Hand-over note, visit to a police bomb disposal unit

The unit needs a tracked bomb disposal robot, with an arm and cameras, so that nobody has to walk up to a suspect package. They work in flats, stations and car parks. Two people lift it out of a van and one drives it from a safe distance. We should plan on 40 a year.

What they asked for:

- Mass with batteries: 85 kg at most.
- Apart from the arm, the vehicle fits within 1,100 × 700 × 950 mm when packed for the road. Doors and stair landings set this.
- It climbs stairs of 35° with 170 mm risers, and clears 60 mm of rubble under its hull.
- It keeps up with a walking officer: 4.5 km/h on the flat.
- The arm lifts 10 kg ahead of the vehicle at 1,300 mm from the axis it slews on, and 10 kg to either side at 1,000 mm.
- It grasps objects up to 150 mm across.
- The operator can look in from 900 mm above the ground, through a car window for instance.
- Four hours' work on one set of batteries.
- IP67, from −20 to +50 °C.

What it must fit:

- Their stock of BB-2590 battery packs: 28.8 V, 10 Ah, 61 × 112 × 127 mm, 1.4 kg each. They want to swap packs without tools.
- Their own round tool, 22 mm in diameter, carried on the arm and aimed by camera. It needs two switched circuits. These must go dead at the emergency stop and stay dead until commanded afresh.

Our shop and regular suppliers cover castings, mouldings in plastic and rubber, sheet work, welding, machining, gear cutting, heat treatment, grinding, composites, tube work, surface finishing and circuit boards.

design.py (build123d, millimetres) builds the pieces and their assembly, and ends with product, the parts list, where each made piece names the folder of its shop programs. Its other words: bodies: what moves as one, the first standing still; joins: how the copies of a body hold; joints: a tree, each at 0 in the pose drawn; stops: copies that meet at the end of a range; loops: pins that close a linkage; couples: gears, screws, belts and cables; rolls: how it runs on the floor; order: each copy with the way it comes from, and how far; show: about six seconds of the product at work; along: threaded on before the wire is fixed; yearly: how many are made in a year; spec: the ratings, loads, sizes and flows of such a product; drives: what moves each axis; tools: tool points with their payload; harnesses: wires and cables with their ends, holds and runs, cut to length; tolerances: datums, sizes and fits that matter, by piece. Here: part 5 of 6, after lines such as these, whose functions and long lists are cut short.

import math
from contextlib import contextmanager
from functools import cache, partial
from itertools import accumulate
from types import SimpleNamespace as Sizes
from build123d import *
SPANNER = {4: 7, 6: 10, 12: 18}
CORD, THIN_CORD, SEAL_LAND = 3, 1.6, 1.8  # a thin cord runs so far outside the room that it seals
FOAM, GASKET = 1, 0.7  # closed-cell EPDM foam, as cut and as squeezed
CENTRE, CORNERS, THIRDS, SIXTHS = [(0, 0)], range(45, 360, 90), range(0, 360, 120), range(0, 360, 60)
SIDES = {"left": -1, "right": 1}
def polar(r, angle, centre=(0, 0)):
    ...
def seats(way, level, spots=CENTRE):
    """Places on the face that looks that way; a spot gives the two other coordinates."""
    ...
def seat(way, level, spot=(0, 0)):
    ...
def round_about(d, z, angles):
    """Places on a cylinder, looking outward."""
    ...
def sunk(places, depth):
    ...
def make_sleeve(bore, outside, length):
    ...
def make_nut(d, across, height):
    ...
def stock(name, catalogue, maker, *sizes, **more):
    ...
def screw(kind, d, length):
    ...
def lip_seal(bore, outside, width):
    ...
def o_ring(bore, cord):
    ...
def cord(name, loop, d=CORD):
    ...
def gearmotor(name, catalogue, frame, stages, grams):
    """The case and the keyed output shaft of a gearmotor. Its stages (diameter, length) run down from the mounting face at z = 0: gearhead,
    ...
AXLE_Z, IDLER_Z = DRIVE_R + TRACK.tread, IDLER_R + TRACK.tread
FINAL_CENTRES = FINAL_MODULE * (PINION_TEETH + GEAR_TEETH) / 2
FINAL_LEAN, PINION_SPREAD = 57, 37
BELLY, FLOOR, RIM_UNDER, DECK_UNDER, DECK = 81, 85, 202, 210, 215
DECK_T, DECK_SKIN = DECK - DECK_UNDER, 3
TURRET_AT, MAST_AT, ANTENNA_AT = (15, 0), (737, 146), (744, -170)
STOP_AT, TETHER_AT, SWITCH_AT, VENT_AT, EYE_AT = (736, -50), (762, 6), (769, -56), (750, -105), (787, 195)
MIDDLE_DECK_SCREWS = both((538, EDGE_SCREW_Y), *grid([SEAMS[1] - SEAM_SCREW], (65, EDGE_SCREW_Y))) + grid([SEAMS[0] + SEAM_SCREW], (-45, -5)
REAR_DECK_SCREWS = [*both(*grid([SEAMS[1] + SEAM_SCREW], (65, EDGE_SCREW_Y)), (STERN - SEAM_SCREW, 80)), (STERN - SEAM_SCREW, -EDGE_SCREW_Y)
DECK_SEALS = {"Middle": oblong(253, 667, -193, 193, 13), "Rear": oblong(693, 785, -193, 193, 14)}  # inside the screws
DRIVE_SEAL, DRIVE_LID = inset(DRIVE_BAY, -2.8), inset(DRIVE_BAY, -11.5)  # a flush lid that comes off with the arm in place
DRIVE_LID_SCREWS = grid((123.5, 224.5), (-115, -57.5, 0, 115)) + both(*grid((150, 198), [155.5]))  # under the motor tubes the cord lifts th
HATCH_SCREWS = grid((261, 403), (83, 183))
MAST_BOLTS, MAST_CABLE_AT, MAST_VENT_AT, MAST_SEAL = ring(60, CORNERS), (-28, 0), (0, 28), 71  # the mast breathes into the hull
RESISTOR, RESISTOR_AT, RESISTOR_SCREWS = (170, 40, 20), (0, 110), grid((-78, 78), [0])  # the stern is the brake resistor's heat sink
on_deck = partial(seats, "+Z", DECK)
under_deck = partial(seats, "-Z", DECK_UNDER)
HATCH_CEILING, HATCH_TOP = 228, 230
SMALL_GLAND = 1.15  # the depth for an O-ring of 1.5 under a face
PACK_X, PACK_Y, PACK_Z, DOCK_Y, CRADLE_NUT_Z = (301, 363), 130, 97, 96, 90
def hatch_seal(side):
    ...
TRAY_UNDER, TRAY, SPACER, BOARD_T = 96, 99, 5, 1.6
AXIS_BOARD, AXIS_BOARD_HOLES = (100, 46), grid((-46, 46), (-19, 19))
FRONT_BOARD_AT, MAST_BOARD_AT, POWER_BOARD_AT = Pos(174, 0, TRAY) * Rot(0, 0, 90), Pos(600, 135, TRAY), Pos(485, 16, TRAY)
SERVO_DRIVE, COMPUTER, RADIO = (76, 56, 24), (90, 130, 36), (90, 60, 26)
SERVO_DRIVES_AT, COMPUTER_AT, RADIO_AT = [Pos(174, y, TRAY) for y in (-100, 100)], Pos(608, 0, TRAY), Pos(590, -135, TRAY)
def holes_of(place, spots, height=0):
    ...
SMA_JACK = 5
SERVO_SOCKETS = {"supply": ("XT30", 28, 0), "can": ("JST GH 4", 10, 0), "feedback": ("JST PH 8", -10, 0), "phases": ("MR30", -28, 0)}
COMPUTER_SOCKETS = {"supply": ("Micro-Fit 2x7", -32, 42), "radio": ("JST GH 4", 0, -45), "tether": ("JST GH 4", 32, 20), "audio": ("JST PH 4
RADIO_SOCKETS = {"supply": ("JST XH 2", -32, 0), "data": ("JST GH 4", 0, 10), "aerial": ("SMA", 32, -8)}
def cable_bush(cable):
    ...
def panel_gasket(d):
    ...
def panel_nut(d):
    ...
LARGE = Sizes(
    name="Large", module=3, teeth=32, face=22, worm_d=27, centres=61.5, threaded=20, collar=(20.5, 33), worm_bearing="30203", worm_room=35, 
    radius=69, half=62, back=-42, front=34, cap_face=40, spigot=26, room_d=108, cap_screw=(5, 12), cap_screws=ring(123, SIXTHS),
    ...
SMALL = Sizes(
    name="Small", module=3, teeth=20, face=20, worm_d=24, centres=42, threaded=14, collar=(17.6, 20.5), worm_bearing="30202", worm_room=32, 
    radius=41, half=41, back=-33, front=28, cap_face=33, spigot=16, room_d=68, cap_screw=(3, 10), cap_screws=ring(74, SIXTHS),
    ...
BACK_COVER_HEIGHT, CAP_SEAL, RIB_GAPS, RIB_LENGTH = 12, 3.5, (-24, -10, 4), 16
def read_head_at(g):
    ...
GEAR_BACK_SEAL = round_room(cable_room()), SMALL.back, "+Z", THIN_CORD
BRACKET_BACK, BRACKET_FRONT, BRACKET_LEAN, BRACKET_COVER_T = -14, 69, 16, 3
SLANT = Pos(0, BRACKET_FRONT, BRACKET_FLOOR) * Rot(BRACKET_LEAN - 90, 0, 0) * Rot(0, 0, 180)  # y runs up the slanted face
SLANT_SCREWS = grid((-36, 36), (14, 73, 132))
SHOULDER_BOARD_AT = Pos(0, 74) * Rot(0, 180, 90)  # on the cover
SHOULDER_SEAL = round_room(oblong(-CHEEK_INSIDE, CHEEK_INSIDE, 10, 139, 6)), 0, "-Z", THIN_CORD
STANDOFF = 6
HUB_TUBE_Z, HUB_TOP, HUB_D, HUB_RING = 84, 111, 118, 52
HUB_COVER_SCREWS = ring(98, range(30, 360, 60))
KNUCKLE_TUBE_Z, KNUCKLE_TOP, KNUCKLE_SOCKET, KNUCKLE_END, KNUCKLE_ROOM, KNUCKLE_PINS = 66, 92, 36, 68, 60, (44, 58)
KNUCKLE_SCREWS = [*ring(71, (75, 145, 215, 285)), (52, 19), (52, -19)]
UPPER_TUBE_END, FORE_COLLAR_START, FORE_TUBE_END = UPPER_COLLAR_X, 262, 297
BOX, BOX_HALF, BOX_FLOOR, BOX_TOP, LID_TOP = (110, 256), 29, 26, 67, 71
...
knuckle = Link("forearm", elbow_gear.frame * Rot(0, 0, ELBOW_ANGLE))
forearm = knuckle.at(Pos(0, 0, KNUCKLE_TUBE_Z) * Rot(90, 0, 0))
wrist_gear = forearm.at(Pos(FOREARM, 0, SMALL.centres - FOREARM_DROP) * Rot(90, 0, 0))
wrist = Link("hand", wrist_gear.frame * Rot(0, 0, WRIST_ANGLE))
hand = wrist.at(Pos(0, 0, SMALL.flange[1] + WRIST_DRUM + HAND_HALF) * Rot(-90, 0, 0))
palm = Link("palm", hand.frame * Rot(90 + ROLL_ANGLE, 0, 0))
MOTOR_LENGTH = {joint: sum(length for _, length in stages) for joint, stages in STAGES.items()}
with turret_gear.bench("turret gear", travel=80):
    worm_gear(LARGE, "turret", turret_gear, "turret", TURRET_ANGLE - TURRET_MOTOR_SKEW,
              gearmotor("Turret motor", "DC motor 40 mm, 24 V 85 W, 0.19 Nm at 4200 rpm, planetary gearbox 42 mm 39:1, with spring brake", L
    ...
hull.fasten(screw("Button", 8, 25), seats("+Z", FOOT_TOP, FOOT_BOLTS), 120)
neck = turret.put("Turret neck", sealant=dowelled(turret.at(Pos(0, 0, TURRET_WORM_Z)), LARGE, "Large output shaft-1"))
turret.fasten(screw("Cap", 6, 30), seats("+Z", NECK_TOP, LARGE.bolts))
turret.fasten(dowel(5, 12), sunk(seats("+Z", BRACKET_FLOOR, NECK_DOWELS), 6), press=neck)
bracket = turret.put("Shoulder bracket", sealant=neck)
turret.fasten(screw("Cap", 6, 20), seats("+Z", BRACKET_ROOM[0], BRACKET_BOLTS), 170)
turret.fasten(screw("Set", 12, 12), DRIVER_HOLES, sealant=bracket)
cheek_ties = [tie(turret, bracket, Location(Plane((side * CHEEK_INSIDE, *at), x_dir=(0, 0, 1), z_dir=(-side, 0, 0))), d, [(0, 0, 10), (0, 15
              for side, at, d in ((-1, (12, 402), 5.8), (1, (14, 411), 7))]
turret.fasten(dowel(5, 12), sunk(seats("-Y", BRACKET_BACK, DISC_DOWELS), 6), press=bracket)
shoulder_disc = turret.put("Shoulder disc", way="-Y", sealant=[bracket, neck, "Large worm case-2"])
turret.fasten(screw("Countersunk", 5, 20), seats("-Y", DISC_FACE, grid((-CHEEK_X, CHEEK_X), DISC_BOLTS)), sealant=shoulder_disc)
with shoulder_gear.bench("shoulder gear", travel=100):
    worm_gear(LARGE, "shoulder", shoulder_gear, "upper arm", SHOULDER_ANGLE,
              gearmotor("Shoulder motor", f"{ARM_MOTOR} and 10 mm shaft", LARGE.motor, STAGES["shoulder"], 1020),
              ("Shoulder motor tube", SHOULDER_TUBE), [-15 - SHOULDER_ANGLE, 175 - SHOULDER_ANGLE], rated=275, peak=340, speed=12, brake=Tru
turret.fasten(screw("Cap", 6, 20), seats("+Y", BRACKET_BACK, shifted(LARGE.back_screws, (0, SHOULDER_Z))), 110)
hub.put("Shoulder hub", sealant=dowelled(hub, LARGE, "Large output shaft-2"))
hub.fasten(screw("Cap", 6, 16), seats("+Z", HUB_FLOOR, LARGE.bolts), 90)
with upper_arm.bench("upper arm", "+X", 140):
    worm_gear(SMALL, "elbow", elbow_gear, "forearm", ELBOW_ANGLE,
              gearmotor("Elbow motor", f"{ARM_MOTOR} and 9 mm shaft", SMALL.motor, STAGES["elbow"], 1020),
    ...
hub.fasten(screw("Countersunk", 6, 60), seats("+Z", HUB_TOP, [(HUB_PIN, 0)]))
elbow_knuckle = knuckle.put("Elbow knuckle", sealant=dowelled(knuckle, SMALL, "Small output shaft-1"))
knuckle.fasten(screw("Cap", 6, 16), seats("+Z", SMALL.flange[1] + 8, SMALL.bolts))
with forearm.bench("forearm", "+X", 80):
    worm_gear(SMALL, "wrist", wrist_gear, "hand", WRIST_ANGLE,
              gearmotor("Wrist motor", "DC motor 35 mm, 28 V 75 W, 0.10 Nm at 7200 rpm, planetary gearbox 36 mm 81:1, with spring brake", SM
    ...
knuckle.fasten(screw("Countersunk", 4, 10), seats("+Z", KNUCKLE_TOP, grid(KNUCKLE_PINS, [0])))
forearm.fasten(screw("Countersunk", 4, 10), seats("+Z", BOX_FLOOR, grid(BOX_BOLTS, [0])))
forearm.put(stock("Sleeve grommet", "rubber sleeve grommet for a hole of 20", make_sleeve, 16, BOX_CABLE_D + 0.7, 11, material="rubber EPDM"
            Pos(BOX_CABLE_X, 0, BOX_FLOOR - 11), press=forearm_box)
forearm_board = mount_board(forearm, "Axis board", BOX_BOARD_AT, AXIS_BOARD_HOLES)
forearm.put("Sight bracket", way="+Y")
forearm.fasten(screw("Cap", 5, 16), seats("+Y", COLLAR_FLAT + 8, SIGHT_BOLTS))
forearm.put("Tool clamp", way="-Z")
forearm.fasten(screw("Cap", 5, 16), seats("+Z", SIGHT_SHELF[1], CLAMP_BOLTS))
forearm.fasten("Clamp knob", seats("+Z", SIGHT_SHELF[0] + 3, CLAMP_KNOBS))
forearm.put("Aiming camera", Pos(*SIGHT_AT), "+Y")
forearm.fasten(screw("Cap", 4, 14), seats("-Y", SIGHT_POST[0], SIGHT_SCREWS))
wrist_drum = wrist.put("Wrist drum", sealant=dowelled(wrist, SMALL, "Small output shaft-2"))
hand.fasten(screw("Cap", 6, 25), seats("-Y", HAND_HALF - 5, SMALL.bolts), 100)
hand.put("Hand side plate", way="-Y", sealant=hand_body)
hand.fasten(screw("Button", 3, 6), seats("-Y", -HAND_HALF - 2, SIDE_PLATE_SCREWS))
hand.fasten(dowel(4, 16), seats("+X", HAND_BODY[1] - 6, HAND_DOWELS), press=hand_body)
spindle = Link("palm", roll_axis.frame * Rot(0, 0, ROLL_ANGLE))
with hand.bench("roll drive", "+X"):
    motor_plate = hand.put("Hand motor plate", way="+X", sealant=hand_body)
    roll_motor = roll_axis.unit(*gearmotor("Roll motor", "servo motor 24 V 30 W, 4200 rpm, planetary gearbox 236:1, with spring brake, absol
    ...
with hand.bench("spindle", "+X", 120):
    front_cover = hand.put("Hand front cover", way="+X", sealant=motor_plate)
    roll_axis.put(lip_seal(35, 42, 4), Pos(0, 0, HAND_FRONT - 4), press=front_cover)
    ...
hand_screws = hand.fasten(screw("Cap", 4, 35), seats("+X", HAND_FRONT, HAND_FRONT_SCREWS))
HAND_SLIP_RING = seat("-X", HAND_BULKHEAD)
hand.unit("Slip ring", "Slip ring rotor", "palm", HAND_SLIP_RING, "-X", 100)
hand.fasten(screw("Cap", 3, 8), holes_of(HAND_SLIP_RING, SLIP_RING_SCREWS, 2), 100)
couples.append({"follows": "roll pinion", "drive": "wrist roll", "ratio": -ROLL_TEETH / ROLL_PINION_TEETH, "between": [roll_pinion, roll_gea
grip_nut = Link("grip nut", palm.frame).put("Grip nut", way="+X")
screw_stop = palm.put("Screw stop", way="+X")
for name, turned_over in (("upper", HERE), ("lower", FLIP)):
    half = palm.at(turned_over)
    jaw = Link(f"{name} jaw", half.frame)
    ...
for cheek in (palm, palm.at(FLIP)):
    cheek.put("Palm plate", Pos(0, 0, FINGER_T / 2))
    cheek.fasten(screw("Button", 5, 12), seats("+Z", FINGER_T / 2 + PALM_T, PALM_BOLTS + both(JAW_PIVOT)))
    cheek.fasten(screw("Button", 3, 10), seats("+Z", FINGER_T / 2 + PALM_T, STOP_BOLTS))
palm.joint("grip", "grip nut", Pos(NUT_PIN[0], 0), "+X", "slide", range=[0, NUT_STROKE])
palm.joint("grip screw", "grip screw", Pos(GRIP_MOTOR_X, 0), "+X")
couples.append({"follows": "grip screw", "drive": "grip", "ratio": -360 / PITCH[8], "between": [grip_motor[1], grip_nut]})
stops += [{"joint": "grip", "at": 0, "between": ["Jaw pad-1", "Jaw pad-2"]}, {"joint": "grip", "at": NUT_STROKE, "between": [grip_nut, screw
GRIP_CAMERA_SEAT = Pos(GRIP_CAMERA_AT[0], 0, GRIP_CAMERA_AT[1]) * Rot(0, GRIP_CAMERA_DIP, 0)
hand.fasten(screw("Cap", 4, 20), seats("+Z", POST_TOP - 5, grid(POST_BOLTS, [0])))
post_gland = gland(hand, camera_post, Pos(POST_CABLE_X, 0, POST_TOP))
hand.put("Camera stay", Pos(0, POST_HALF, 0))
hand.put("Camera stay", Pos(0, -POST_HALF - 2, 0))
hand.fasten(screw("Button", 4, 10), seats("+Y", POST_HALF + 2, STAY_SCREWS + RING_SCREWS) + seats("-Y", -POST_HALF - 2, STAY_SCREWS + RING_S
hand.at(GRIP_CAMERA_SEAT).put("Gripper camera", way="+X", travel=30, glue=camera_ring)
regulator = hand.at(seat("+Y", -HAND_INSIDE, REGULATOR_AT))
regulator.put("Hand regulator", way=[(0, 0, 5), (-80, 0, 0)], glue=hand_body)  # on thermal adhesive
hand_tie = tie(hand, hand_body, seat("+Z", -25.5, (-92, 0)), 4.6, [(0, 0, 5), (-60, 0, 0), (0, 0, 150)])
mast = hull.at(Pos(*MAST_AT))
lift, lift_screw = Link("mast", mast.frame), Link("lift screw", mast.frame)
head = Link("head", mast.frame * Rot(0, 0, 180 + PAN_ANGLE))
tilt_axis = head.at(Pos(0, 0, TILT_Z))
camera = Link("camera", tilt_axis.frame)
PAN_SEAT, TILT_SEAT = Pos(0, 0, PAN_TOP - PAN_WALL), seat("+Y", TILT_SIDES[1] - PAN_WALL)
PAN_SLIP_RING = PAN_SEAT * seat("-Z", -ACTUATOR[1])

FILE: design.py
with hull.bench("rear deck", travel=120):
    mast.put(grommet(DECK_T), Pos(*MAST_CABLE_AT, DECK), snap=hull.put("Rear deck"))
    lay_cord(hull, cord("Rear deck", DECK_SEALS["Rear"]), DECK_UNDER)
    for piece, spot, d in (("Stop button", STOP_AT, 22), ("Tether socket", TETHER_AT, 22), ("Main switch", SWITCH_AT, 12), ("Hull vent", VENT_AT, 12), ("Antenna base", ANTENNA_AT, 12)):
        hull.put(panel_gasket(d), Pos(*spot, DECK + (GASKET - FOAM) / 2))
        hull.put(piece, Pos(*spot, DECK + GASKET))
        hull.fasten(panel_nut(d), under_deck([spot]))
    PANEL_FITTED = hull.put("Antenna whip", Pos(*ANTENNA_AT, DECK + GASKET))
    with mast.bench("mast foot", travel=120):
        foot_bush = mast.put(cable_bush(2.5), Pos(*MAST_CABLE_AT, MAST_FOOT_TOP), press=mast.put("Mast foot"))
        mast.fasten("Guard rod", seats("+Z", MAST_FOOT_TOP - 10, GUARD_RODS), glue="Mast foot-1")
        lay_cord(mast, o_ring(MAST_SEAL, CORD), DECK)
        with mast.bench("lift drive", "-Z", 350):
            lift_motor = mast.unit(*gearmotor("Lift motor", "DC motor 24 V 20 W, 5000 rpm, planetary gearbox 10:1, with encoder", SMALL_MOTOR, [(SMALL_MOTOR.d, 32), (31, 48)], 260),
                                   lift_screw.body, Pos(0, 0, LIFT_MOTOR_Z))
            lift_screw.put("Lift coupling")
            lead_screw = lift_screw.put("Lift screw")
            lift_screw.fasten(screw("Set", 3, 3), sunk(COUPLING_SCREWS, 0.5))
        mast.fasten(screw("Countersunk", 3, 10), seats("+Z", DECK + 4, SMALL_MOTOR.holes))
    mast.fasten(screw("Cap", 6, 16), under_deck(MAST_BOLTS))
    with lift.bench("sliding tube", travel=300):
        lift.put("Mast piston")
        lift_nut = lift.put("Lift nut", Pos(0, 0, PISTON_Z[1]))
        lift.fasten(screw("Cap", 4, 16), seats("+Z", PISTON_Z[1] + 5, LIFT_NUT_SCREWS))
        lift.put("Cable guide", Pos(*PISTON_CABLE_AT, PISTON_Z[0] + 8))
        lift.fasten(screw("Set", 3, 8), seats("+X", PISTON_CABLE_AT[0] + CABLE_GUIDE[0] / 2 + 8, [(0, CABLE_GUIDE_SCREW[0].position.Z)]))
        piston_bush = lift.put(cable_bush(2.5), seat("-Z", PISTON_Z[0], PISTON_CABLE_AT), "-Z", press="Mast piston-1")
        sliding_tube = lift.put("Sliding tube")
        lift.fasten(screw("Countersunk", 3, 10), round_about(SLIDING_TUBE[0], PISTON_Z[1] - 8, (90, 210, 330)))
    with mast.bench("mast tube", travel=430):  # over the sliding tube, once the cable is coiled
        mast_tube = mast.put("Mast tube", glue="Mast foot-1")  # bonded with retaining compound, and pinned
        mast.put("Mast key", Pos(MAST_KEY[0] / 2 - math.sqrt(MAST_TUBE[1] ** 2 - MAST_KEY[1] ** 2) / 2, 0), travel=340, glue=mast_tube)
    mast.fasten(screw("Button", 5, 10), round_about(MAST_TUBE[0], MAST_SCREW_Z, MAST_SCREW_ANGLES), 20)
hull.fasten(screw("Cap", 5, 12), on_deck(REAR_DECK_SCREWS))
hull.fasten("Eye bolt", on_deck([EYE_AT]))
mast_bush = mast.put("Mast bush", travel=140)
with mast.bench("mast collar", travel=120):
    mast_collar = mast.put("Mast collar", sealant=mast_tube)
    mast.put(lip_seal(*MAST_WIPER), Pos(0, 0, MAST_TUBE_Z[1] + BUSH_FLANGE), "-Z", press=mast_collar)
mast.fasten(screw("Cap", 3, 8), round_about(94, COLLAR_SCREW_Z, CORNERS))
OUTPUT_SEAL, IN_GLAND = o_ring(30, 1.5), Pos(0, 0, 1.3)
with lift.bench("pan unit", travel=80):
    pan_housing = lift.put("Pan housing", sealant=sliding_tube)
    lift.put(OUTPUT_SEAL, PAN_SEAT * IN_GLAND, "-Z", 120)
    pan_motor = lift.unit("Head actuator", "Head actuator output", "head", PAN_SEAT, "-Z", 120, turn=PAN_ANGLE)
    lift.fasten(screw("Countersunk", 3, 12), seats("+Z", PAN_TOP, ACTUATOR_SCREWS))
    lift.unit("Slip ring", "Slip ring rotor", "head", PAN_SLIP_RING, "-Z")
    lift.fasten(screw("Cap", 3, 8), holes_of(PAN_SLIP_RING, SLIP_RING_SCREWS, 2))
lift.fasten(screw("Cap", 3, 8), round_about(80, HEAD_SCREW_Z, CORNERS))
head_neck = head.put("Head neck", sealant=pan_motor[1])
head.fasten(screw("Cap", 3, 10), seats("+Z", PAN_OUTPUT + 5, OUTPUT_SCREWS), 90)
tilt_housing = tilt_axis.put("Tilt housing", sealant=head_neck)
head.fasten(screw("Countersunk", 4, 14), round_about(2 * TILT_HALF, TILT_BASE + 7, (0, 180)))
tilt_axis.put(OUTPUT_SEAL, TILT_SEAT * IN_GLAND, "-Y", 110)
tilt_motor = tilt_axis.unit("Head actuator", "Head actuator output", "camera", TILT_SEAT, "-Y", 110)
tilt_axis.fasten(screw("Countersunk", 3, 12), seats("+Y", TILT_SIDES[1], ACTUATOR_SCREWS))
joins += [[unit[0], housing, JOIN_WORDS["sealant"]] for unit, housing in ((pan_motor, pan_housing), (tilt_motor, tilt_housing))]
camera_housing = camera.put("Camera housing", way="+Y", sealant=tilt_motor[1])
tilt_tie = tie(tilt_axis, tilt_housing, seat("+Z", -39, (0, -42)), 3.2, [(0, 0, 5), (0, -60, 0)])
camera.put(grommet(4), Pos(*LAMP_CABLE_AT, CAMERA_HALF), snap=camera_housing)
camera.fasten(screw("Button", 3, 10), seats("+Y", CAMERA_SIDES[0] + CAMERA_WALL, OUTPUT_SCREWS), 90)
camera.put("Zoom camera", way="+Y")
camera.fasten(screw("Countersunk", 3, 8), seats("-Z", -CAMERA_HALF, ZOOM_SCREWS))
with camera.bench("lens plate", "+X"):
    camera.put("Window", seat("+X", CAMERA_BOX[1] + 0.3, (LENS_Y, 0)), "-X", glue=camera.put("Lens plate", sealant=camera_housing))
camera.fasten(screw("Cap", 3, 10), seats("+X", CAMERA_BOX[1] + 5, LENS_SCREWS))
ENCODER_SEAT, LAMP_SEAT = seat("+X", CAMERA_BOX[0] - CAN_LENGTH + 3, CAN_AT), seat("+X", CAMERA_BOX[1], LAMP_AT)
camera.put("Lamp", LAMP_SEAT, "+X", glue=camera.put("Lamp housing", sealant=camera_housing))
camera.fasten(screw("Cap", 3, 25), seats("+Z", CAMERA_HALF + LAMP_HEIGHT - 9, LAMP_SCREWS))
lamp_bezel = camera.put("Lamp bezel", way="+X")
camera.fasten(screw("Cap", 3, 8), seats("+X", CAMERA_BOX[1] + LAMP_BEZEL_T, LAMP_BEZEL_SCREWS))
mast.joint("lift", "mast", Pos(0, 0, COLLAR_Z[0]), kind="slide", range=[0, MAST_STROKE])
mast.joint(lift_screw.body, lift_screw.body, Pos(0, 0, LIFT_MOTOR_Z))
lift.joint("pan", "head", PAN_SEAT)
tilt_axis.joint("tilt", "camera", Pos(0, TILT_SIDES[1], 0), "-Y", range=[-45, 90])
couples.append({"follows": lift_screw.body, "drive": "lift", "ratio": -360 / LIFT_LEAD, "between": [lead_screw, lift_nut], "unit": True})
stops += [{"joint": "lift", "at": 0, "between": [pan_housing, mast_collar]}, {"joint": "lift", "at": MAST_STROKE, "between": ["Mast piston-1", mast_bush]}]
drive("lift", lift_motor, 200, 400, 25)
drive("pan", pan_motor, 2, 4, 60)
drive("tilt", tilt_motor, 2, 4, 40)

# Covers go on once the wiring is in
shoulder_lid = turret.at(SLANT)
inside_bracket = shoulder_lid.at(SHOULDER_BOARD_AT)
with shoulder_lid.bench("shoulder cover", travel=100):
    cover = shoulder_lid.put("Shoulder cover")
    inside_bracket.fasten("Weld bush", seats("+Z", 0, AXIS_BOARD_HOLES), weld=cover)
    lay_seal(shoulder_lid, cover, *SHOULDER_SEAL)
    shoulder_board = inside_bracket.put("Axis board", Pos(0, 0, STANDOFF))
    inside_bracket.fasten(screw("Cap", 3, 5), seats("+Z", STANDOFF + BOARD_T, AXIS_BOARD_HOLES))
shoulder_lid.fasten(screw("Button", 3, 8), seats("+Z", BRACKET_COVER_T, SLANT_SCREWS))
lay_seal(hub, "Shoulder hub-1", *HUB_SEAL)
hub.put("Hub cover", Pos(0, 0, HUB_TOP))
hub.fasten(screw("Button", 3, 8), seats("+Z", HUB_TOP + 2.5, HUB_COVER_SCREWS))
put_cover(knuckle.at(Pos(0, 0, KNUCKLE_TOP)), "Knuckle cover", KNUCKLE_SEAL)
knuckle.fasten(screw("Countersunk", 3, 10), seats("+Z", KNUCKLE_TOP + 4, KNUCKLE_SCREWS))
for gear in (elbow_gear, wrist_gear):
    put_cover(gear, "Gear back cover", GEAR_BACK_SEAL, "-Z")
    BOX_OPEN = gear.fasten(screw("Cap", 3, 16), seats("-Z", SMALL.back - BACK_COVER_HEIGHT, SMALL.back_screws))[0]
with forearm.bench("forearm lid", travel=60):
    cover = forearm.put("Forearm lid")
    lay_seal(forearm, cover, *FOREARM_SEAL)
    hood_gland = gland(forearm, cover, seat("+Y", HOOD_HALF, HOOD_HOLE))
    forearm.fasten("Terminal post", seats("+Z", PLINTH_TOP, TERMINALS), sealant=cover)
    under_lid = forearm.at(seat("-Z", PLINTH_TOP - LID_WALL, (FIRING_BOARD_X, 0)))
    under_lid.fasten(stock("Post spacer", "nylon spacer 4.2x12x2.5", make_sleeve, 4.2, 12, POST_SPACER, material="PA6", finish="white plastic"), seats("+Z", 0, FIRING_BOARD_HOLES))
    firing_board = under_lid.put("Firing board", Pos(0, 0, POST_SPACER))
    under_lid.fasten(stock("Nut M4", "ISO4032 M4", make_nut, 4, SPANNER[4], 3.2), seats("+Z", POST_SPACER + BOARD_T, FIRING_BOARD_HOLES))
forearm.fasten(screw("Cap", 3, 10), seats("+Z", LID_TOP, LID_SCREWS))
with camera.bench("encoder can", "-X", 60):
    camera.put("Video encoder", ENCODER_SEAT, "+X", glue=camera.put("Encoder can", sealant=camera_housing))  # on thermal adhesive
camera.fasten(screw("Cap", 3, 25), seats("-X", CAMERA_BOX[0] - 20, CAN_SCREWS))
tilt_axis.put("Tilt lid", way="-Y", sealant=tilt_housing)
tilt_axis.fasten(screw("Cap", 2.5, 6), seats("-Y", TILT_SIDES[0] - 1.5, TILT_LID_SCREWS))
put_cover(camera, "Camera lid", CAMERA_SEAL, "+Y")
camera.fasten(screw("Button", 3, 10), seats("+Y", CAMERA_SIDES[1] + CAMERA_LID_T, CAMERA_LID_SCREWS))
put_cover(hand, "Hand back cover", HAND_SEAL, "-X", 40)
hand.fasten(screw("Cap", 3, 30), seats("-X", HAND_BACK, HAND_BACK_SCREWS), 40)

UNDER_MOTOR_TUBE = [(0, 0, 14), (300, 0, 0), (0, 0, 60)]
put_cover(hull, "Drive bay lid", (DRIVE_SEAL, DECK_UNDER, "-Z", CORD), UNDER_MOTOR_TUBE)
hull.fasten(screw("Countersunk", 3, 12), on_deck(DRIVE_LID_SCREWS), 150)
with hull.bench("middle deck", [(0, 0, 8), (0, -450, 0)]):
    lay_cord(hull, cord("Middle deck", DECK_SEALS["Middle"]), DECK_UNDER, glue=hull.put("Middle deck"))  # tacked into its groove
hull.fasten(screw("Cap", 5, 12), on_deck(MIDDLE_DECK_SCREWS), 150)
for (name, side), bay in zip(SIDES.items(), CRADLES):
    knobs = seats("+Z", HATCH_TOP, [(x, side * y) for x, y in HATCH_SCREWS])
    hull.step([hull.enter("Battery", bay * at) for at in PACKS], [(0, 0, 122), (0, 250 * side, 0)])
    with hull.bench(f"{name} hatch", [(0, 0, 10), (0, 200 * side, 0)]):
        piece = f"{name.capitalize()} hatch"
        hull.put("Battery pad", Pos(sum(PACK_X) / 2, side * PACK_Y, HATCH_CEILING), "-Z", glue=hull.put(piece))
        lay_cord(hull, cord(piece, hatch_seal(side)), DECK)
        hull.fasten(o_ring(5, 1.5), sunk(knobs, SMALL_GLAND / 2))
    hull.step([hull.enter("Hatch knob", at) for at in knobs], [(0, 0, 30), (0, 250 * side, 0)])


# ---------------------------------------------------------------- wiring
def pair(name):
    return [f"{name}+", f"{name}-"]


def bus_nets(picture="VIDEO", rail="+12V"):
    """The last pin takes the screens of both pairs."""
    return ["VDRIVE", "VDRIVE", "GND", "GND", "GND", "ARM", rail, *CAN, *pair(picture), "GND"]


def encoder_nets(channel):
    return ["+3V3", "GND", *pair(f"CLOCK{channel}"), *pair(f"DATA{channel}")]


def camera_nets(picture="NEAR", rail="+12V"):
    return [rail, "GND", *pair(picture)]


CAN = ["CANH", "CANL"]
ARM_BUS, MAST_BUS, ONWARD_BUS, REAR_CAMERA = bus_nets("FRONT", "+12VA"), bus_nets("MAST", "+12VM"), bus_nets("FAR"), camera_nets("REAR", "+12VA")
COMPUTER_NETS = ["+12VC", "GND", *CAN, *pair("FRONT"), *pair("MAST"), *pair("REAR"), "DRIVE_ON", "ARM_ON", "MID_SENSE", "RAIL_SENSE"]
TRACK_NETS, FIRING_NETS = [*CAN, "GND", "ENABLE"], ["ARM", "GND", "FIRE1", "FIRE2"]
STOP_NETS, SWITCH_NETS = ["+12VC", "RUN1", "+12VC", "RUN2"], ["VMAIN", "VLOGIC", "RUN1", "KEYED"]
AXIS_SOCKETS = {"J1": (-30.5, -16), "J2": (30.5, -16), "J3": (-20, 18), "J4": (20, 18), "J5": (-12.2, -17.5), "J6": (12.2, -17.5), "J7": (0, -17), "J8": (-45.6, -9)}

POWER_SOCKETS = {"J1": (-41, -58), "J2": (-41, -30), "J3": (-41, -2), "J4": (-41, 26), "J5": (45.5, -64), "J6": (45.5, -50),
                 "J7": (-30, 60), "J8": (26, 88), "J9": (46, 80), "J10": (49, -125), "J11": (49, 33), "J12": (49, -90),
                 "J13": (49, 48), "J14": (-12, 56), "J15": (-2, 56), "J16": (46, -4)}

# Supply rails
#   VBAT    28.8 V, 4 x 10 A: four packs, each through a fuse and diodes on the power board.
#   VDRIVE  28.8 V, 10 A; VLEFT and VRIGHT 15 A each: from VBAT through two 50 A contactors in series. Each has its fuse.
#           The controllers hold their draw under it: axes that work together at full load run slower.
#           Braking energy goes through a chopper into the brake resistor: 1590 W at 36.1 V, against 1365 W from both tracks at peak torque
#           and full speed. Should the rail still rise, the track controllers fold their braking current back to nothing from 37 to 38.5 V.
#   VAUXA, VAUXB  from VDRIVE through 3 A fuses on each axis board: brakes, chopped to their voltage, and the hand's regulator.
#   +24V    24 V, 2.6 A, from the hand's regulator: roll and grip motors. The roll runs slower while the jaws close at full force.
#   +12VC   12 V, 3 A, behind the main switch: computer, radio, contactor coils.
#   +12VA, +12VM  12 V, behind the main switch and 2 A fuses: cameras; lamp, pan and tilt, which stay on in a stop.
#   ARM     12 V, 0.5 A, through the stop button, the key at "arm" and the operator's arming command: the firing board's sole supply.
#           A latch on the power board drops with it, so a released stop button arms nothing until the command is given anew.
#   +3V3    3.3 V, 0.6 A, made on each axis board: its controller and encoders.
# The stop button opens both contactors, each by its own contact, the track controllers' safe torque off input and the arming line.
# The computer closes the second contactor once the rail is precharged, and finds a welded contact by the voltage behind it.
# CAN runs at 250 kbit/s as one line from the grip motor to the video encoder; these two hold the terminators.
# Video runs point to point on three pairs: rear camera, mast, and front. A relay on each axis board puts its own camera or the next board on the pair.
# The encoders' clock and data are RS-422 pairs; along the arm they run in a screened cable of their own.
# Drivers and inputs, with the harness that reaches each
#   Track motors, with brakes and encoders: the track controllers ("left track motor", "right track motor").
#   Both flipper motors in parallel, their brakes and the left one's encoder: front board A. Turret motor, brake and read head: front board B.
#   Shoulder motor, brake and read head: shoulder board A. Elbow motor, brake and read head: shoulder board B ("upper arm").
#   Wrist motor, brake and read head: forearm board A ("forearm"). The terminal posts: the firing board, on which they stand ("firing").
#   Roll and grip motors have their own controllers on +24V and CAN ("forearm", then "gripper" behind the slip ring).
#   Lift motor and encoder: mast board A; its channel B is spare. Pan and tilt have their own controllers ("mast", then "head" behind the slip ring).
#   All brakes close by spring when their supply falls; grip and mast are held by their screws.
CUT = {  # the free lengths of each harness, run by run
    "battery 1": [49, 95], "battery 2": [135, 100], "battery 3": [135, 100], "battery 4": [49, 95], "left track supply": [200, 165, 110, 220, 145],
    "left track motor": [90], "left track feedback": [125], "right track supply": [220, 165, 110, 195, 145], "right track motor": [90],
    "right track feedback": [125], "flipper motor": [180, 105], "flipper encoder": [225], "front camera": [265], "front bus": [185, 160, 90], "computer": [115],
    "radio supply": [70], "radio data": [110], "loudspeaker": [90, 140], "rear camera": [115, 105, 120], "brake resistor": [140, 85, 100], "mast bus": [100],
    "tether": [85, 140], "stop button": [110, 105, 110], "main switch": [130, 105, 145], "aerial": [170], "lift motor": [135, 80, 125], "turret motor": [350, 125],
    "shoulder motor": [390], "turret encoder": [90, 170], "shoulder encoder": [135], "turret bus": [160, 250, 105],
    "upper arm": [40, 267, 53, 56, 120, 110, 185, 483, 535], "forearm": [40, 220, 53, 56, 70, 115, 115, 75, 170, 255, 140, 80, 42, 75, 95], "gripper": [105],
    "gripper camera": [70, 125], "aiming camera": [85, 105], "firing": [90], "mast": [85, 150, 550, 295], "pan": [35, 23], "head": [130, 19, 45, 280],
    "zoom camera": [120], "lamp": [186],
}
harnesses = []
COLOUR = {"GND": "black", "CANH": "yellow", "CANL": "green", "CLOCK": "yellow", "ARM": "orange"}
PLAIN_COLOURS = ("red", "blue", "brown", "grey", "violet", "white", "green", "yellow")
AUXILIARY, SIGNAL, FINE = "AWG24 PTFE", "AWG26 PTFE", "AWG28 PTFE"
PAIR = {"kind": "2x0.09 screened twisted-pair robot cable, torsion rated", "d": 2.2}
ENCODER_CABLE = {"kind": "3x2x0.05 screened twisted-pair robot cable, torsion rated", "d": 3}
CAMERA_CABLE = {"kind": "4x0.14 twisted-pair PUR cable", "d": CAMERA_CABLE_D}


def harness(name, ends, runs, wires, holds=None, cover=None, after=HULL_OPEN, cables=()):
    """A run names its ends and holds in turn, with the points that it is led along between them."""
    lengths, laid = iter(CUT.get(name, [0] * 20)), []
    for run in runs:
        via = [item for stop in run[:-1] for item in ([stop, next(lengths)] if isinstance(stop, str) else [list(stop)])] + [run[-1]]
        laid.append({"via": via, "cover": cover[run[-1]]} if cover and run[-1] in cover else via)
    harnesses.append({"name": name, "after": after, "ends": ends, "holds": holds or {}, "runs": laid, "wires": wires, "cables": list(cables)})


def led(link, *spots):
    return [point(link.frame, *spot) for spot in spots]


def plug(board, ref, threaded=False):
    return {"board": board, "ref": ref, "fitted_in_place": threaded, "keyed": f"marker sleeve {ref}"}


def later(end, step):
    """An end that is plugged, or a tie that is closed, once its sub-assembly is on the robot."""
    return end | {"after": step}


HEAVY_CONTACTS = {"amps": 8.5}  # Micro-Fit 43030 contacts for AWG18, with two of them loaded


def socket(copy, place, size, entry):
    kind, u, v = entry
    return {"on": copy, "by": kind, "at": point(place, u, v, size[2] + SMA_JACK * (kind == "SMA")), "out": [0, 0, 1], "row": [0, 1, 0], "keyed": "marker sleeve"}


def lead(copy, frame, at, out, row, by="lead"):
    return {"on": copy, "by": by, "at": point(frame, *at), "out": direction(frame, out), "row": direction(frame, row)}


def wires(a, b, *cores, first=1, start=1):
    """Pin to pin; a core is (net, size, amps). The pins of a are counted from `start`, those of b from `first`."""
    return [[net, f"{a}.{k + start}", f"{b}.{k + first}", f"{size} {colour(net, k)}", amps] for k, (net, size, amps) in enumerate(cores)]


def colour(net, k):
    return COLOUR.get(net, "red" if net[0] in "V+" and net[-1] not in "+-" else PLAIN_COLOURS[k % 8])


def cable(kind, a, b, nets, pins_a, pins_b):
    return kind | {"from": a, "to": b, "cores": [[net, str(p), str(q), colour(net, k), 0.25 if net in ("+12V", "GND") else 0.05] for k, (net, p, q) in enumerate(zip(nets, pins_a, pins_b))]}


def screened(kind, a, b, nets, pins_a, pins_b):
    """A cable whose screen ends, by its drain wire, on the last of the pins."""
    laid = cable(kind, a, b, nets, pins_a, pins_b)
    return laid | {"cores": [*laid["cores"], ["GND", str(pins_a[-1]), str(pins_b[-1]), "clear drain", 0]]}


def cores(nets, size=SIGNAL, amps=0.05):
    return [(net, size, amps) for net in nets]


def bus(a, b, amps, source=ONWARD_BUS):
    """The wires and the two screened pairs from a board to the next one's J1."""
    nets = [near if near == far else f"{near}>{far}" for near, far in zip(source, bus_nets())]
    return (wires(a, b, *cores(nets[:5], "AWG20 PTFE", amps), (nets[5], SIGNAL, 0.25), (nets[6], "AWG22 PTFE", 1.6)),
            [screened(PAIR, a, b, nets[pin - 1:pin + 1], (pin, pin + 1, 12), (pin, pin + 1, 12)) for pin in (8, 10)])


def camera_cores(nets):
    return cores(nets[:2], SIGNAL, 0.25) + cores(nets[2:])


def motor_cores(channel, amps, brake=True):
    return cores([f"M{channel}1", f"M{channel}2"], "AWG18 PTFE" if amps > 5 else "AWG20 PTFE", amps) + cores([f"VAUX{channel}", f"BRAKE{channel}"] * brake, AUXILIARY, 0.3)


def encoder_cores(channel):
    return cores(encoder_nets(channel), FINE)


def link_up(name, a, b, wire_cores, *way, cover=None, after=HULL_OPEN, laid=None):
    """A harness with two ends; its way gives points and holds."""
    holds = {f"hold {k}": stop for k, stop in enumerate(way) if isinstance(stop, dict)}
    run = ["a", *(f"hold {k}" if isinstance(stop, dict) else stop for k, stop in enumerate(way)), "b"]
    singles, cables = laid or (wires("a", "b", *wire_cores), [])
    harness(name, {"a": a, "b": b}, [run], singles, holds, cover and {"b": cover}, after, cables)


def breakout(link, at, along):
    return {"at": point(link.frame, *at), "along": direction(link.frame, along), "body": link.body}


# Hull: packs, tracks, flippers
for number, (dock, hold) in enumerate(((1, 0), (2, 1), (3, 5), (4, 6)), 1):
    place, y = places["Battery dock"][dock - 1], point(POWER_BOARD_AT, *POWER_SOCKETS[f"J{number}"])[1]
    link_up(f"battery {number}", lead(f"Battery dock-{dock}", place, (0, -12.4, -7), "-Y", "+X"), plug(power_board, f"J{number}"),
            cores(["GND", f"PACK{number}"], "AWG16 silicone", 10), (place.position.X + 8, CHANNEL_Y[hold] * 1.04, 90), channel_ties[hold], (428, (y + CHANNEL_Y[hold]) / 2, 140))
for k, (name, side) in enumerate(SIDES.items()):
    controller = {job: socket(f"Track controller-{k + 1}", SERVO_DRIVES_AT[k], SERVO_DRIVE, entry) for job, entry in SERVO_SOCKETS.items()}
    harness(f"{name} track supply", {"out": plug(power_board, f"J{5 + k}"), "bus": plug(power_board, f"J{14 + k}"), "supply": controller["supply"], "can": controller["can"]},
            [["out", (500, 40 * k - 40, 150), (436, 28 * side, 156), "floor", (316, 33 * side, 106), "sill", (214, 72 * side, 150), "supply"], ["bus", (458, 30 * k + 10, 168), "floor"], ["sill", (205, 72 * side, 165), "can"]],
            wires("out", "supply", *cores(["GND", f"V{name.upper()}"], "AWG16 silicone", 15)) + wires("bus", "can", *cores(TRACK_NETS)),
            {"floor": channel_ties[3 + side], "sill": sill_ties[1, 45 * side]}, {"can": "twisted", "floor": "twisted"})
    motor, (x, z) = hull_motors[name, "track"][0][0], polar(FINAL_CENTRES, FINAL_LEAN - PINION_SPREAD, (0, AXLE_Z))
    leads = [lead(motor, HERE, (x + 31.5, y * side, z), "+X", "+Y") for y in (85, 50)]
    link_up(f"{name} track motor", leads[0], controller["phases"], cores(["U", "V", "W"], "AWG16 silicone", 15), (120, 96 * side, 150))
    link_up(f"{name} track feedback", leads[1], controller["feedback"], cores(["+5V", "GND", "HALL1", "HALL2", "HALL3", "HEAT", "BRAKE+", "BRAKE-"]), (140, 72 * side, 148), cover="braid")

x, z = polar(FINAL_CENTRES, FINAL_LEAN + PINION_SPREAD, (0, AXLE_Z))
terminals = {name: lead(hull_motors[name, "flipper"][0][0], HERE, (x + 20, 46 * side, z + 8), (0, -side, 0), (0, 0, side), "solder") for name, side in SIDES.items()}
mirrored = [[net, pin, f"right.{far}", *rest] for (net, pin, _, *rest), far in zip(wires("left", "right", *motor_cores("A", 3.5)), (2, 1, 3, 4))]
harness("flipper motor", {"drive": plug(front_board, "J3") | HEAVY_CONTACTS, **terminals}, [["drive", (110, -28, 156), (45, -18, 162), "left"], ["left", (x + 4, 0, z + 18), "right"]],
        wires("drive", "left", *motor_cores("A", 7)) + mirrored)
link_up("flipper encoder", plug(front_board, "J5"), lead("Flipper motor-1", HERE, (x, -46, z - 12), "+Y", "+X"), encoder_cores("A"), (160, -14, 132), (40, -14, 140), cover="twisted")
link_up("front camera", plug(front_board, "J7"), lead("Driving camera-1", CAMERA_SEATS[0], (0, 0, -26), "-Z", "+X"), camera_cores(camera_nets()), (160, 0, 138), (40, 0, 140), cover="twisted")
link_up("front bus", plug(power_board, "J7"), plug(front_board, "J1"), [], (440, 50, 168), (418, 8, 140), channel_ties[3], sill_ties[1, -15], (205, -26, 142), laid=bus("a", "b", 5, ARM_BUS))

# Hull: computer, radio and the rear deck
computer = {job: socket("Computer-1", COMPUTER_AT, COMPUTER, entry) for job, entry in COMPUTER_SOCKETS.items()}
radio = {job: socket("Radio-1", RADIO_AT, RADIO, entry) for job, entry in RADIO_SOCKETS.items()}
ETHERNET = cores(["TX+", "TX-", "RX+", "RX-"])
under = lambda copy, spot, depth, by="solder": lead(copy, HERE, (*spot, DECK + GASKET - depth), "-Z", "+Y", by)
link_up("computer", plug(power_board, "J9"), computer["supply"], cores(COMPUTER_NETS[:2], "AWG22 PTFE", 1.3) + cores(COMPUTER_NETS[2:]), (552, 70, 165), cover="twisted")
link_up("radio supply", plug(power_board, "J10"), radio["supply"], cores(["+12VC", "GND"], "AWG22 PTFE", 0.7), (545, -121, 146), cover="twisted")
link_up("radio data", computer["radio"], radio["data"], ETHERNET, (600, -85, 155), cover="twisted")
link_up("loudspeaker", computer["audio"], lead("Loudspeaker-1", speaker.frame, (0, 0, -20), "-Z", "+X"), cores(["SPEAKER+", "SPEAKER-", "MIC", "GND"], amps=0.6),
        (655, -50, 148), sill_ties[2, -60], cover="twisted")
link_up("rear camera", plug(power_board, "J13"), lead("Driving camera-2", CAMERA_SEATS[1], (0, 0, -26), "-Z", "+X"), camera_cores(REAR_CAMERA),
        (556, 22, 140), computer_ties[2], (650, 4, 142), sill_ties[2, 0], cover="twisted")
link_up("brake resistor", plug(power_board, "J16"), lead("Brake resistor-1", resistor.frame, (58, 0, RESISTOR[2]), "+Z", "+X"), cores(["DUMP", "VDUMP"], "AWG12 silicone", 18),
        (544, 44, 140), (560, 76, 116), resistor_tie, (650, 74, 112), sill_ties[2, 58])
link_up("mast bus", plug(power_board, "J8"), plug(mast_board, "J1"), [], (540, 120, 150), cover="ties", laid=bus("a", "b", 1, MAST_BUS))

# The rear deck is wired on the bench; its plugs go through the bulkhead when it is put on
from_deck = partial(later, step="@rear deck")
link_up("tether", from_deck(computer["tether"]), under("Tether socket-1", TETHER_AT, 22), ETHERNET, (655, 22, 148), from_deck(sill_ties[2, 25]), (745, 24, 150), cover="twisted", after=PANEL_FITTED)
link_up("stop button", from_deck(plug(power_board, "J12")), under("Stop button-1", STOP_AT, 34), cores(STOP_NETS, "AWG22 PTFE", 0.25),
        (556, -40, 142), from_deck(computer_ties[0]), (650, -26, 142), from_deck(sill_ties[2, -38]), cover="twisted", after=PANEL_FITTED)
link_up("main switch", from_deck(plug(power_board, "J11")), under("Main switch-1", SWITCH_AT, 28), cores(SWITCH_NETS[:2], "AWG22 PTFE", 2.2) + cores(SWITCH_NETS[2:], "AWG22 PTFE", 0.25),
        (548, 12, 152), from_deck(computer_ties[1]), (650, -12, 142), from_deck(sill_ties[2, -20]), cover="twisted", after=PANEL_FITTED)
link_up("aerial", from_deck(radio["aerial"]), under("Antenna base-1", ANTENNA_AT, 16, "SMA"), [], (648, -148, 168), (715, -163, 150), after=PANEL_FITTED,
        laid=([], [{"kind": "RG316 coax", "d": 2.5, "from": "a", "to": "b"}]))
harness("lift motor", {"drive": from_deck(plug(mast_board, "J3")), "count": from_deck(plug(mast_board, "J5")), "motor": lead("Lift motor-1", mast.frame, (0, 0, LIFT_MOTOR_Z - 80), "-Z", "+Y")},
        [["drive", (610, 152, 145), "sill", "motor"], ["count", (615, 135, 135), "sill"]],
        wires("drive", "motor", *motor_cores("A", 1, False)) + wires("count", "motor", *encoder_cores("A"), first=3), {"sill": from_deck(sill_ties[2, 150])}, after="@mast foot")


# Arm
def motor_lead(name, gear, g, length):
    return lead(f"{name} motor-1", gear.frame * motor_frame(g), (0, 0, g.motor_face + length), "+Z", "+Y")


def past_motor(gear, g, length):
    """From a motor's far end along its side, and through the gear case."""
    return led(gear.at(motor_frame(g)), *((*g.lead_at, z) for z in (g.motor_face + length, g.motor_face + 40, 0, -22)))


def read_head(number, gear, g):
    return lead(f"Read head-{number}", gear.frame * read_head_at(g), (0, 0, 6), "+Z", "+X", "JST SH 6")


above = lambda link, ref, height: point(link.frame, *AXIS_SOCKETS[ref], height)
from_turret = partial(later, step="@turret gear")
for name, gear, socket_end, wire_cores, onward in (
        ("turret", turret_gear, from_turret(plug(front_board, "J4", True)), motor_cores("B", 4.4), [from_turret(motor_tie), (114, 28, 162)]),
        ("shoulder", shoulder_gear, plug(shoulder_board, "J3", True) | HEAVY_CONTACTS, motor_cores("A", 6.5), [above(inside_bracket, "J3", 38)])):
    length = MOTOR_LENGTH[name]
    link_up(f"{name} motor", motor_lead(name.capitalize(), gear, LARGE, length), socket_end, wire_cores,
            *led(gear.at(motor_frame(LARGE)), (10, -5, LARGE.motor_face + length + 18)), *past_motor(gear, LARGE, length), *led(gear, (-20, -46, -28), (-10, -37, -44)), *onward,
            cover="twisted", after=motor_bare[name])
link_up("turret encoder", read_head(1, turret_gear, LARGE), from_turret(plug(front_board, "J6")), encoder_cores("B"), (25, -31, 194), from_turret(read_head_tie), (114, -14, 162), (160, 4, 150),
        cover="twisted", after=motor_bare["turret"])
link_up("shoulder encoder", read_head(2, shoulder_gear, LARGE), plug(shoulder_board, "J5"), encoder_cores("A"), *led(shoulder_gear, (-8, 20, -56)), above(inside_bracket, "J5", 32),
        cover="twisted", after=motor_bare["shoulder"])
link_up("turret bus", plug(front_board, "J2"), plug(shoulder_board, "J1", True), [], (165, 22, 150), (114, 8, 162), turret_tie,
        *led(turret, (0, 0, 232), (0, 0, 320), (-3, 3, 366)), cheek_ties[0], *led(turret, (-12, 0, 426)), after=cheek_ties[1]["tie"], laid=bus("a", "b", 5))


def through_gear(gear):
    """From the tie in a small gear's cable room through its hollow shaft."""
    return led(gear, (14, -28, -34), (8, -10, -39), (0, 0, -20), (0, 0, 40))


GRIPPER_CORES = cores(["+24V", "GND"], AUXILIARY, 2.2) + cores(CAN)
camera_joint = {"by": "JST SM 4", "at": point(hand.frame, -112, 12, 20), "row": direction(hand.frame, "+X"), "body": hand.body}

# The harness of each arm link is laid along its bare motor on the bench; the tubes are slid on over its tail
for name, board, channel, refs, number, joint, gear in (("upper arm", shoulder_board, "B", ("J4", "J6"), 3, "elbow", elbow_gear),
                                                        ("forearm", forearm_board, "A", ("J3", "J5"), 4, "wrist", wrist_gear)):
    length = MOTOR_LENGTH[joint]
    ends = {"bus": plug(board, "J2", True), "drive": plug(board, refs[0], True), "count": plug(board, refs[1], True)}
    holds = {"gear": gear_ties[joint], "fork": breakout(gear.at(motor_frame(SMALL)), (12, 0, SMALL.motor_face + length + 36), "+Z")}
    runs = [["fork", "motor"], ["fork", *past_motor(gear, SMALL, length - 10)[:3], "gear"], ["gear", *led(gear, (16, -33, -31)), "strip", *led(gear, (18, 14, -41)), "head"]]
    joint_wires = wires("strip", "head", *encoder_cores(channel))
    if name == "upper arm":
        ends |= {"drive": ends["drive"] | HEAVY_CONTACTS, "onward": later(plug(forearm_board, "J1", True), forearm_board)}
        holds["cheek"] = later(cheek_ties[1], "@upper arm")
        runs += [[end, *led(turret, (12, y, 384)), "cheek"] for end, y in (("bus", 4), ("drive", 12), ("count", 20))]
        runs += [["cheek", *led(shoulder_gear, (14, -8, -70), (0, 0, -40), (0, 0, 52)), *led(upper_arm, (40, 0, 0), (UPPER_TUBE_END - 20, 0, 0)), "fork"],
                 ["gear", *through_gear(gear), *led(forearm, (36, 0, 0), (BOX_CABLE_X - 30, -4, -4), (BOX_CABLE_X - 1, -4, 24), (212, -4, 58), (162, -8, 60)), "onward"]]
        singles, cables = bus("bus", "onward", 2.5)
        joint_wires += wires("drive", "motor", *motor_cores(channel, 6)) + singles
    else:
        ends = {job: later(end, board) for job, end in (ends | {"supply": plug(board, "J4", True)}).items()}
        ends |= {job: later(lead(copy, hand.frame * frame, at, out, row, "solder"), hand_tie["tie"]) for job, copy, frame, at, out, row in (
            ("roll", "Roll motor-1", HERE, (HAND_BODY[1] - 88, 0, ROLL_CENTRES - 6), "-X", "+Y"), ("ring", "Slip ring-1", HAND_SLIP_RING, (0, 0, 12), "+Z", "+X"))}
        ends |= {job: later(lead("Hand regulator-1", regulator.frame, (13 * side, 0, REGULATOR[2]), "+Z", "+Y", "solder"), hand_tie["tie"]) for job, side in (("raw", -1), ("regulated", 1))}
        ends["camera"] = later(camera_joint | {"out": direction(hand.frame, "-Z"), "mates": "gripper camera.b", "fitted_in_place": True}, hand_tie["tie"])
        holds |= {"hand": later(hand_tie, hand_tie["tie"]), "box": breakout(forearm, (BOX_CABLE_X + 1, 4, 34), "+Z")}
        runs += [[end, *led(forearm, (217, y, 60)), "box"] for end, y in (("bus", -10), ("drive", 8), ("count", 2), ("supply", 14))]
        runs += [["box", *led(forearm, (BOX_CABLE_X + 22, 0, 0), (FORE_TUBE_END + 10, 0, -10)), "fork"],
                 ["gear", *through_gear(gear), *led(hand, (-20, 20.5, 0), (-42, 20.5, 0)), "hand"],
                 ["hand", *led(hand, (-116, -8, 5), (-90, -6, 33)), "roll"], ["roll", *led(hand, (-74, -8, 18)), "ring"], ["hand", "camera"],
                 ["hand", *led(hand, (-118, 0, -4)), "raw"], ["hand", *led(hand, (-116, 4, -2), (-90, 4, 12)), "regulated"]]
        hand_supply = [("VAUXB", AUXILIARY, 2.6), ("GND", AUXILIARY, 2.6)]
        joint_wires += wires("drive", "motor", *motor_cores(channel, 3.4)) + wires("supply", "raw", hand_supply[0], start=3) + wires("bus", "raw", hand_supply[1], start=3, first=2)
        joint_wires += wires("regulated", "roll", *cores(["+24V", "GND"], AUXILIARY, 2.6))
        joint_wires += wires("roll", "ring", *GRIPPER_CORES) + wires("bus", "camera", ("+12V", SIGNAL, 0.2), start=7) + wires("bus", "camera", ("GND", SIGNAL, 0.2), start=5, first=2)
        cables = [screened(PAIR, "bus", "roll", CAN, (8, 9, 12), (3, 4, 5)), screened(PAIR, "bus", "camera", pair("FAR"), (10, 11, 12), (3, 4, 2))]
    cables.append(screened(ENCODER_CABLE, "count", "strip", encoder_nets(channel), range(1, 8), range(1, 8)))
    ends["strip"] = {"by": "strip"} | breakout(gear, (25, -10, -36), "+Y")
    ends |= {"head": read_head(number, gear, SMALL), "motor": motor_lead(joint.capitalize(), gear, SMALL, length)}
    harness(name, ends, runs, joint_wires, holds, {"gear": "ties"}, motor_bare[joint], cables)

link_up("gripper", lead("Slip ring rotor-1", hand.frame * HAND_SLIP_RING, (0, 0, -12), "-Z", "+X", "solder"), lead("Grip motor-1", hand.frame, (0, 0, 0), "-X", "+Y"),
        GRIPPER_CORES, *led(hand, *((-20 + 2 * k, *polar(9, 75 * k)) for k in range(7))), after=hand_screws[0])
# The outside cameras' jacketed cables are sealed by glands, and get their plugs once they are through
FOUR_PINS = range(1, 5)
link_up("gripper camera", lead("Gripper camera-1", hand.frame * GRIP_CAMERA_SEAT, (-10, 0, 0), "-X", "+Y"),
        camera_joint | {"out": direction(hand.frame, "+Z"), "mates": "forearm.camera", "fitted_in_place": True}, [],
        *led(hand, (-38, 0, 122)), post_gland, *led(hand, (POST_CABLE_X, 0, 50), (-64, 4, 37)), after=hand_tie["tie"], laid=([], [cable(CAMERA_CABLE, "a", "b", camera_nets("FAR"), FOUR_PINS, FOUR_PINS)]))
link_up("aiming camera", lead("Aiming camera-1", forearm.frame, SIGHT_AT, "-X", "+Y"), plug(forearm_board, "J7", True), [],
        *led(forearm, (236, 68, 76)), hood_gland, *led(forearm, (226, -4, 74), (210, -6, 64), (187, -6, 54)), after=BOX_OPEN,
        laid=([], [cable(CAMERA_CABLE, "a", "b", camera_nets(), FOUR_PINS, FOUR_PINS)]))
link_up("firing", plug(forearm_board, "J8"), plug(firing_board, "J1"), cores(FIRING_NETS, amps=0.25), *led(forearm, (126, 0, 48), (142, 6, 56)), after=BOX_OPEN)

# Mast: the cable is laid up in three pairs, coiled round the guard rods before the mast tube goes on, and gripped where it leaves foot and piston
COIL_TURNS, COIL_R, COIL_POINTS = 2.5, 32, 20
coil = [(*polar(COIL_R, 180 + 360 * COIL_TURNS * k / COIL_POINTS), MAST_FOOT_TOP + 16 + 30 * k / COIL_POINTS) for k in range(1, COIL_POINTS)]
gripped = lambda bush, spot, z: {"by": bush, "at": point(mast.frame, *spot, z), "along": [0, 0, 1]}
head_cores = lambda amps, power=AUXILIARY, data=SIGNAL: cores(["+12V", "GND"], power, amps) + cores(CAN + pair("FAR"), data)
mast_joint = {"by": "JST SM 6", "at": point(mast.frame, 8, 0, 592), "row": [0, 1, 0], "body": lift.body}
harness("mast", {"board": from_deck(plug(mast_board, "J2", True)), "top": mast_joint | {"out": [0, 0, -1], "mates": "pan.joint", "fitted_in_place": True}},
        [["board", (650, 120, 140), "sill", (706, 140, 150), "foot", *led(mast, *coil), "piston", *led(mast, (*PISTON_CABLE_AT, 556)), "top"]],
        [[net, f"board.{pin}", *rest] for (net, _, *rest), pin in zip(wires("board", "top", *head_cores(1.6)), (7, 3, 8, 9, 10, 11))],
        {"sill": from_deck(sill_ties[2, 125]), "foot": gripped(foot_bush, MAST_CABLE_AT, MAST_FOOT_TOP - 3), "piston": gripped(piston_bush, PISTON_CABLE_AT, PISTON_Z[0] + 3)},
        {"top": "twisted"}, "@sliding tube")
harness("pan", {"joint": mast_joint | {"out": [0, 0, 1], "mates": "mast.top"}, "ring": lead("Slip ring-2", mast.frame * PAN_SLIP_RING, (0, 0, 12), "+Z", "+X"),
                "pan": lead("Head actuator-1", mast.frame * PAN_SEAT, (18, 0, -ACTUATOR[1]), "-Z", "+Y")},
        [["joint", "pan"], ["joint", "ring"]], wires("joint", "ring", *head_cores(1.2, SIGNAL, FINE)) + wires("joint", "pan", *head_cores(0.4, SIGNAL, FINE)[:4]), after="Slip ring-2")
on_encoder = lambda u, v: lead("Video encoder-1", camera.frame * ENCODER_SEAT, (u, v, 16), "+Z", "+Y", "solder")
harness("head", {"ring": lead("Slip ring rotor-2", mast.frame * PAN_SLIP_RING, (0, 0, -12), "-Z", "+X"), "encoder": on_encoder(-9, -3),
                 "tilt": lead("Head actuator-2", tilt_axis.frame * TILT_SEAT, (0, 17, -ACTUATOR[1]), "-Z", "+X", "solder")},
        [["ring", *led(head, (0, 0, PAN_OUTPUT + 8)), *led(tilt_axis, (0, -4, -40)), "fork", "tilt"],
         ["fork", *led(tilt_axis, (-16, -30, -27)), "housing", *led(tilt_axis, (19, -42, -20), (6, -34, -3), (0, -10, 0), (0, 34, 0)),
          *led(camera, (-20, 47, 0), (-46, 49, 0), (-60, 57, -4), (-68, 72, -10), (-74, 80, 6), (-78, 66, 15)), "encoder"]],
        wires("ring", "tilt", *head_cores(0.4, "AWG26 flex", FINE)[:4]) + wires("ring", "encoder", *head_cores(0.8, "AWG26 flex", FINE)),
        {"fork": breakout(tilt_axis, (-3, -20, -32), "-Y"), "housing": tilt_tie}, after=tilt_tie["tie"])
link_up("zoom camera", on_encoder(9, -3), lead("Zoom camera-1", camera.frame, (-45, LENS_Y - 3, 0), "-X", "+Z"), cores(["+12V", "GND", "VIDEO+", "VIDEO-", "RXD", "TXD"], FINE, 0.35),
        *led(camera, *((-88 + 6 * k, *polar(13, 90 * k, CAN_AT)) for k in range(5))), after=lamp_bezel)
link_up("lamp", on_encoder(0, 10), lead("Lamp-1", camera.frame * LAMP_SEAT, (0, 0, -20), "-Z", "+X"), cores(["LAMP", "GND"], amps=0.25),
        *led(camera, (-80, 54, 6), (-72, 66, -6), (-64, 76, 6), (-54, 70, 16), (-42, 68, 28), (6, 72, 28), (*LAMP_CABLE_AT, 38), (22, 72, 49)), after=lamp_bezel)


def arm(*angles):
    return dict(zip(("turret", "shoulder", "elbow", "wrist", "wrist roll"), angles))


REACH = arm(18, -28, -12, -12, 71)
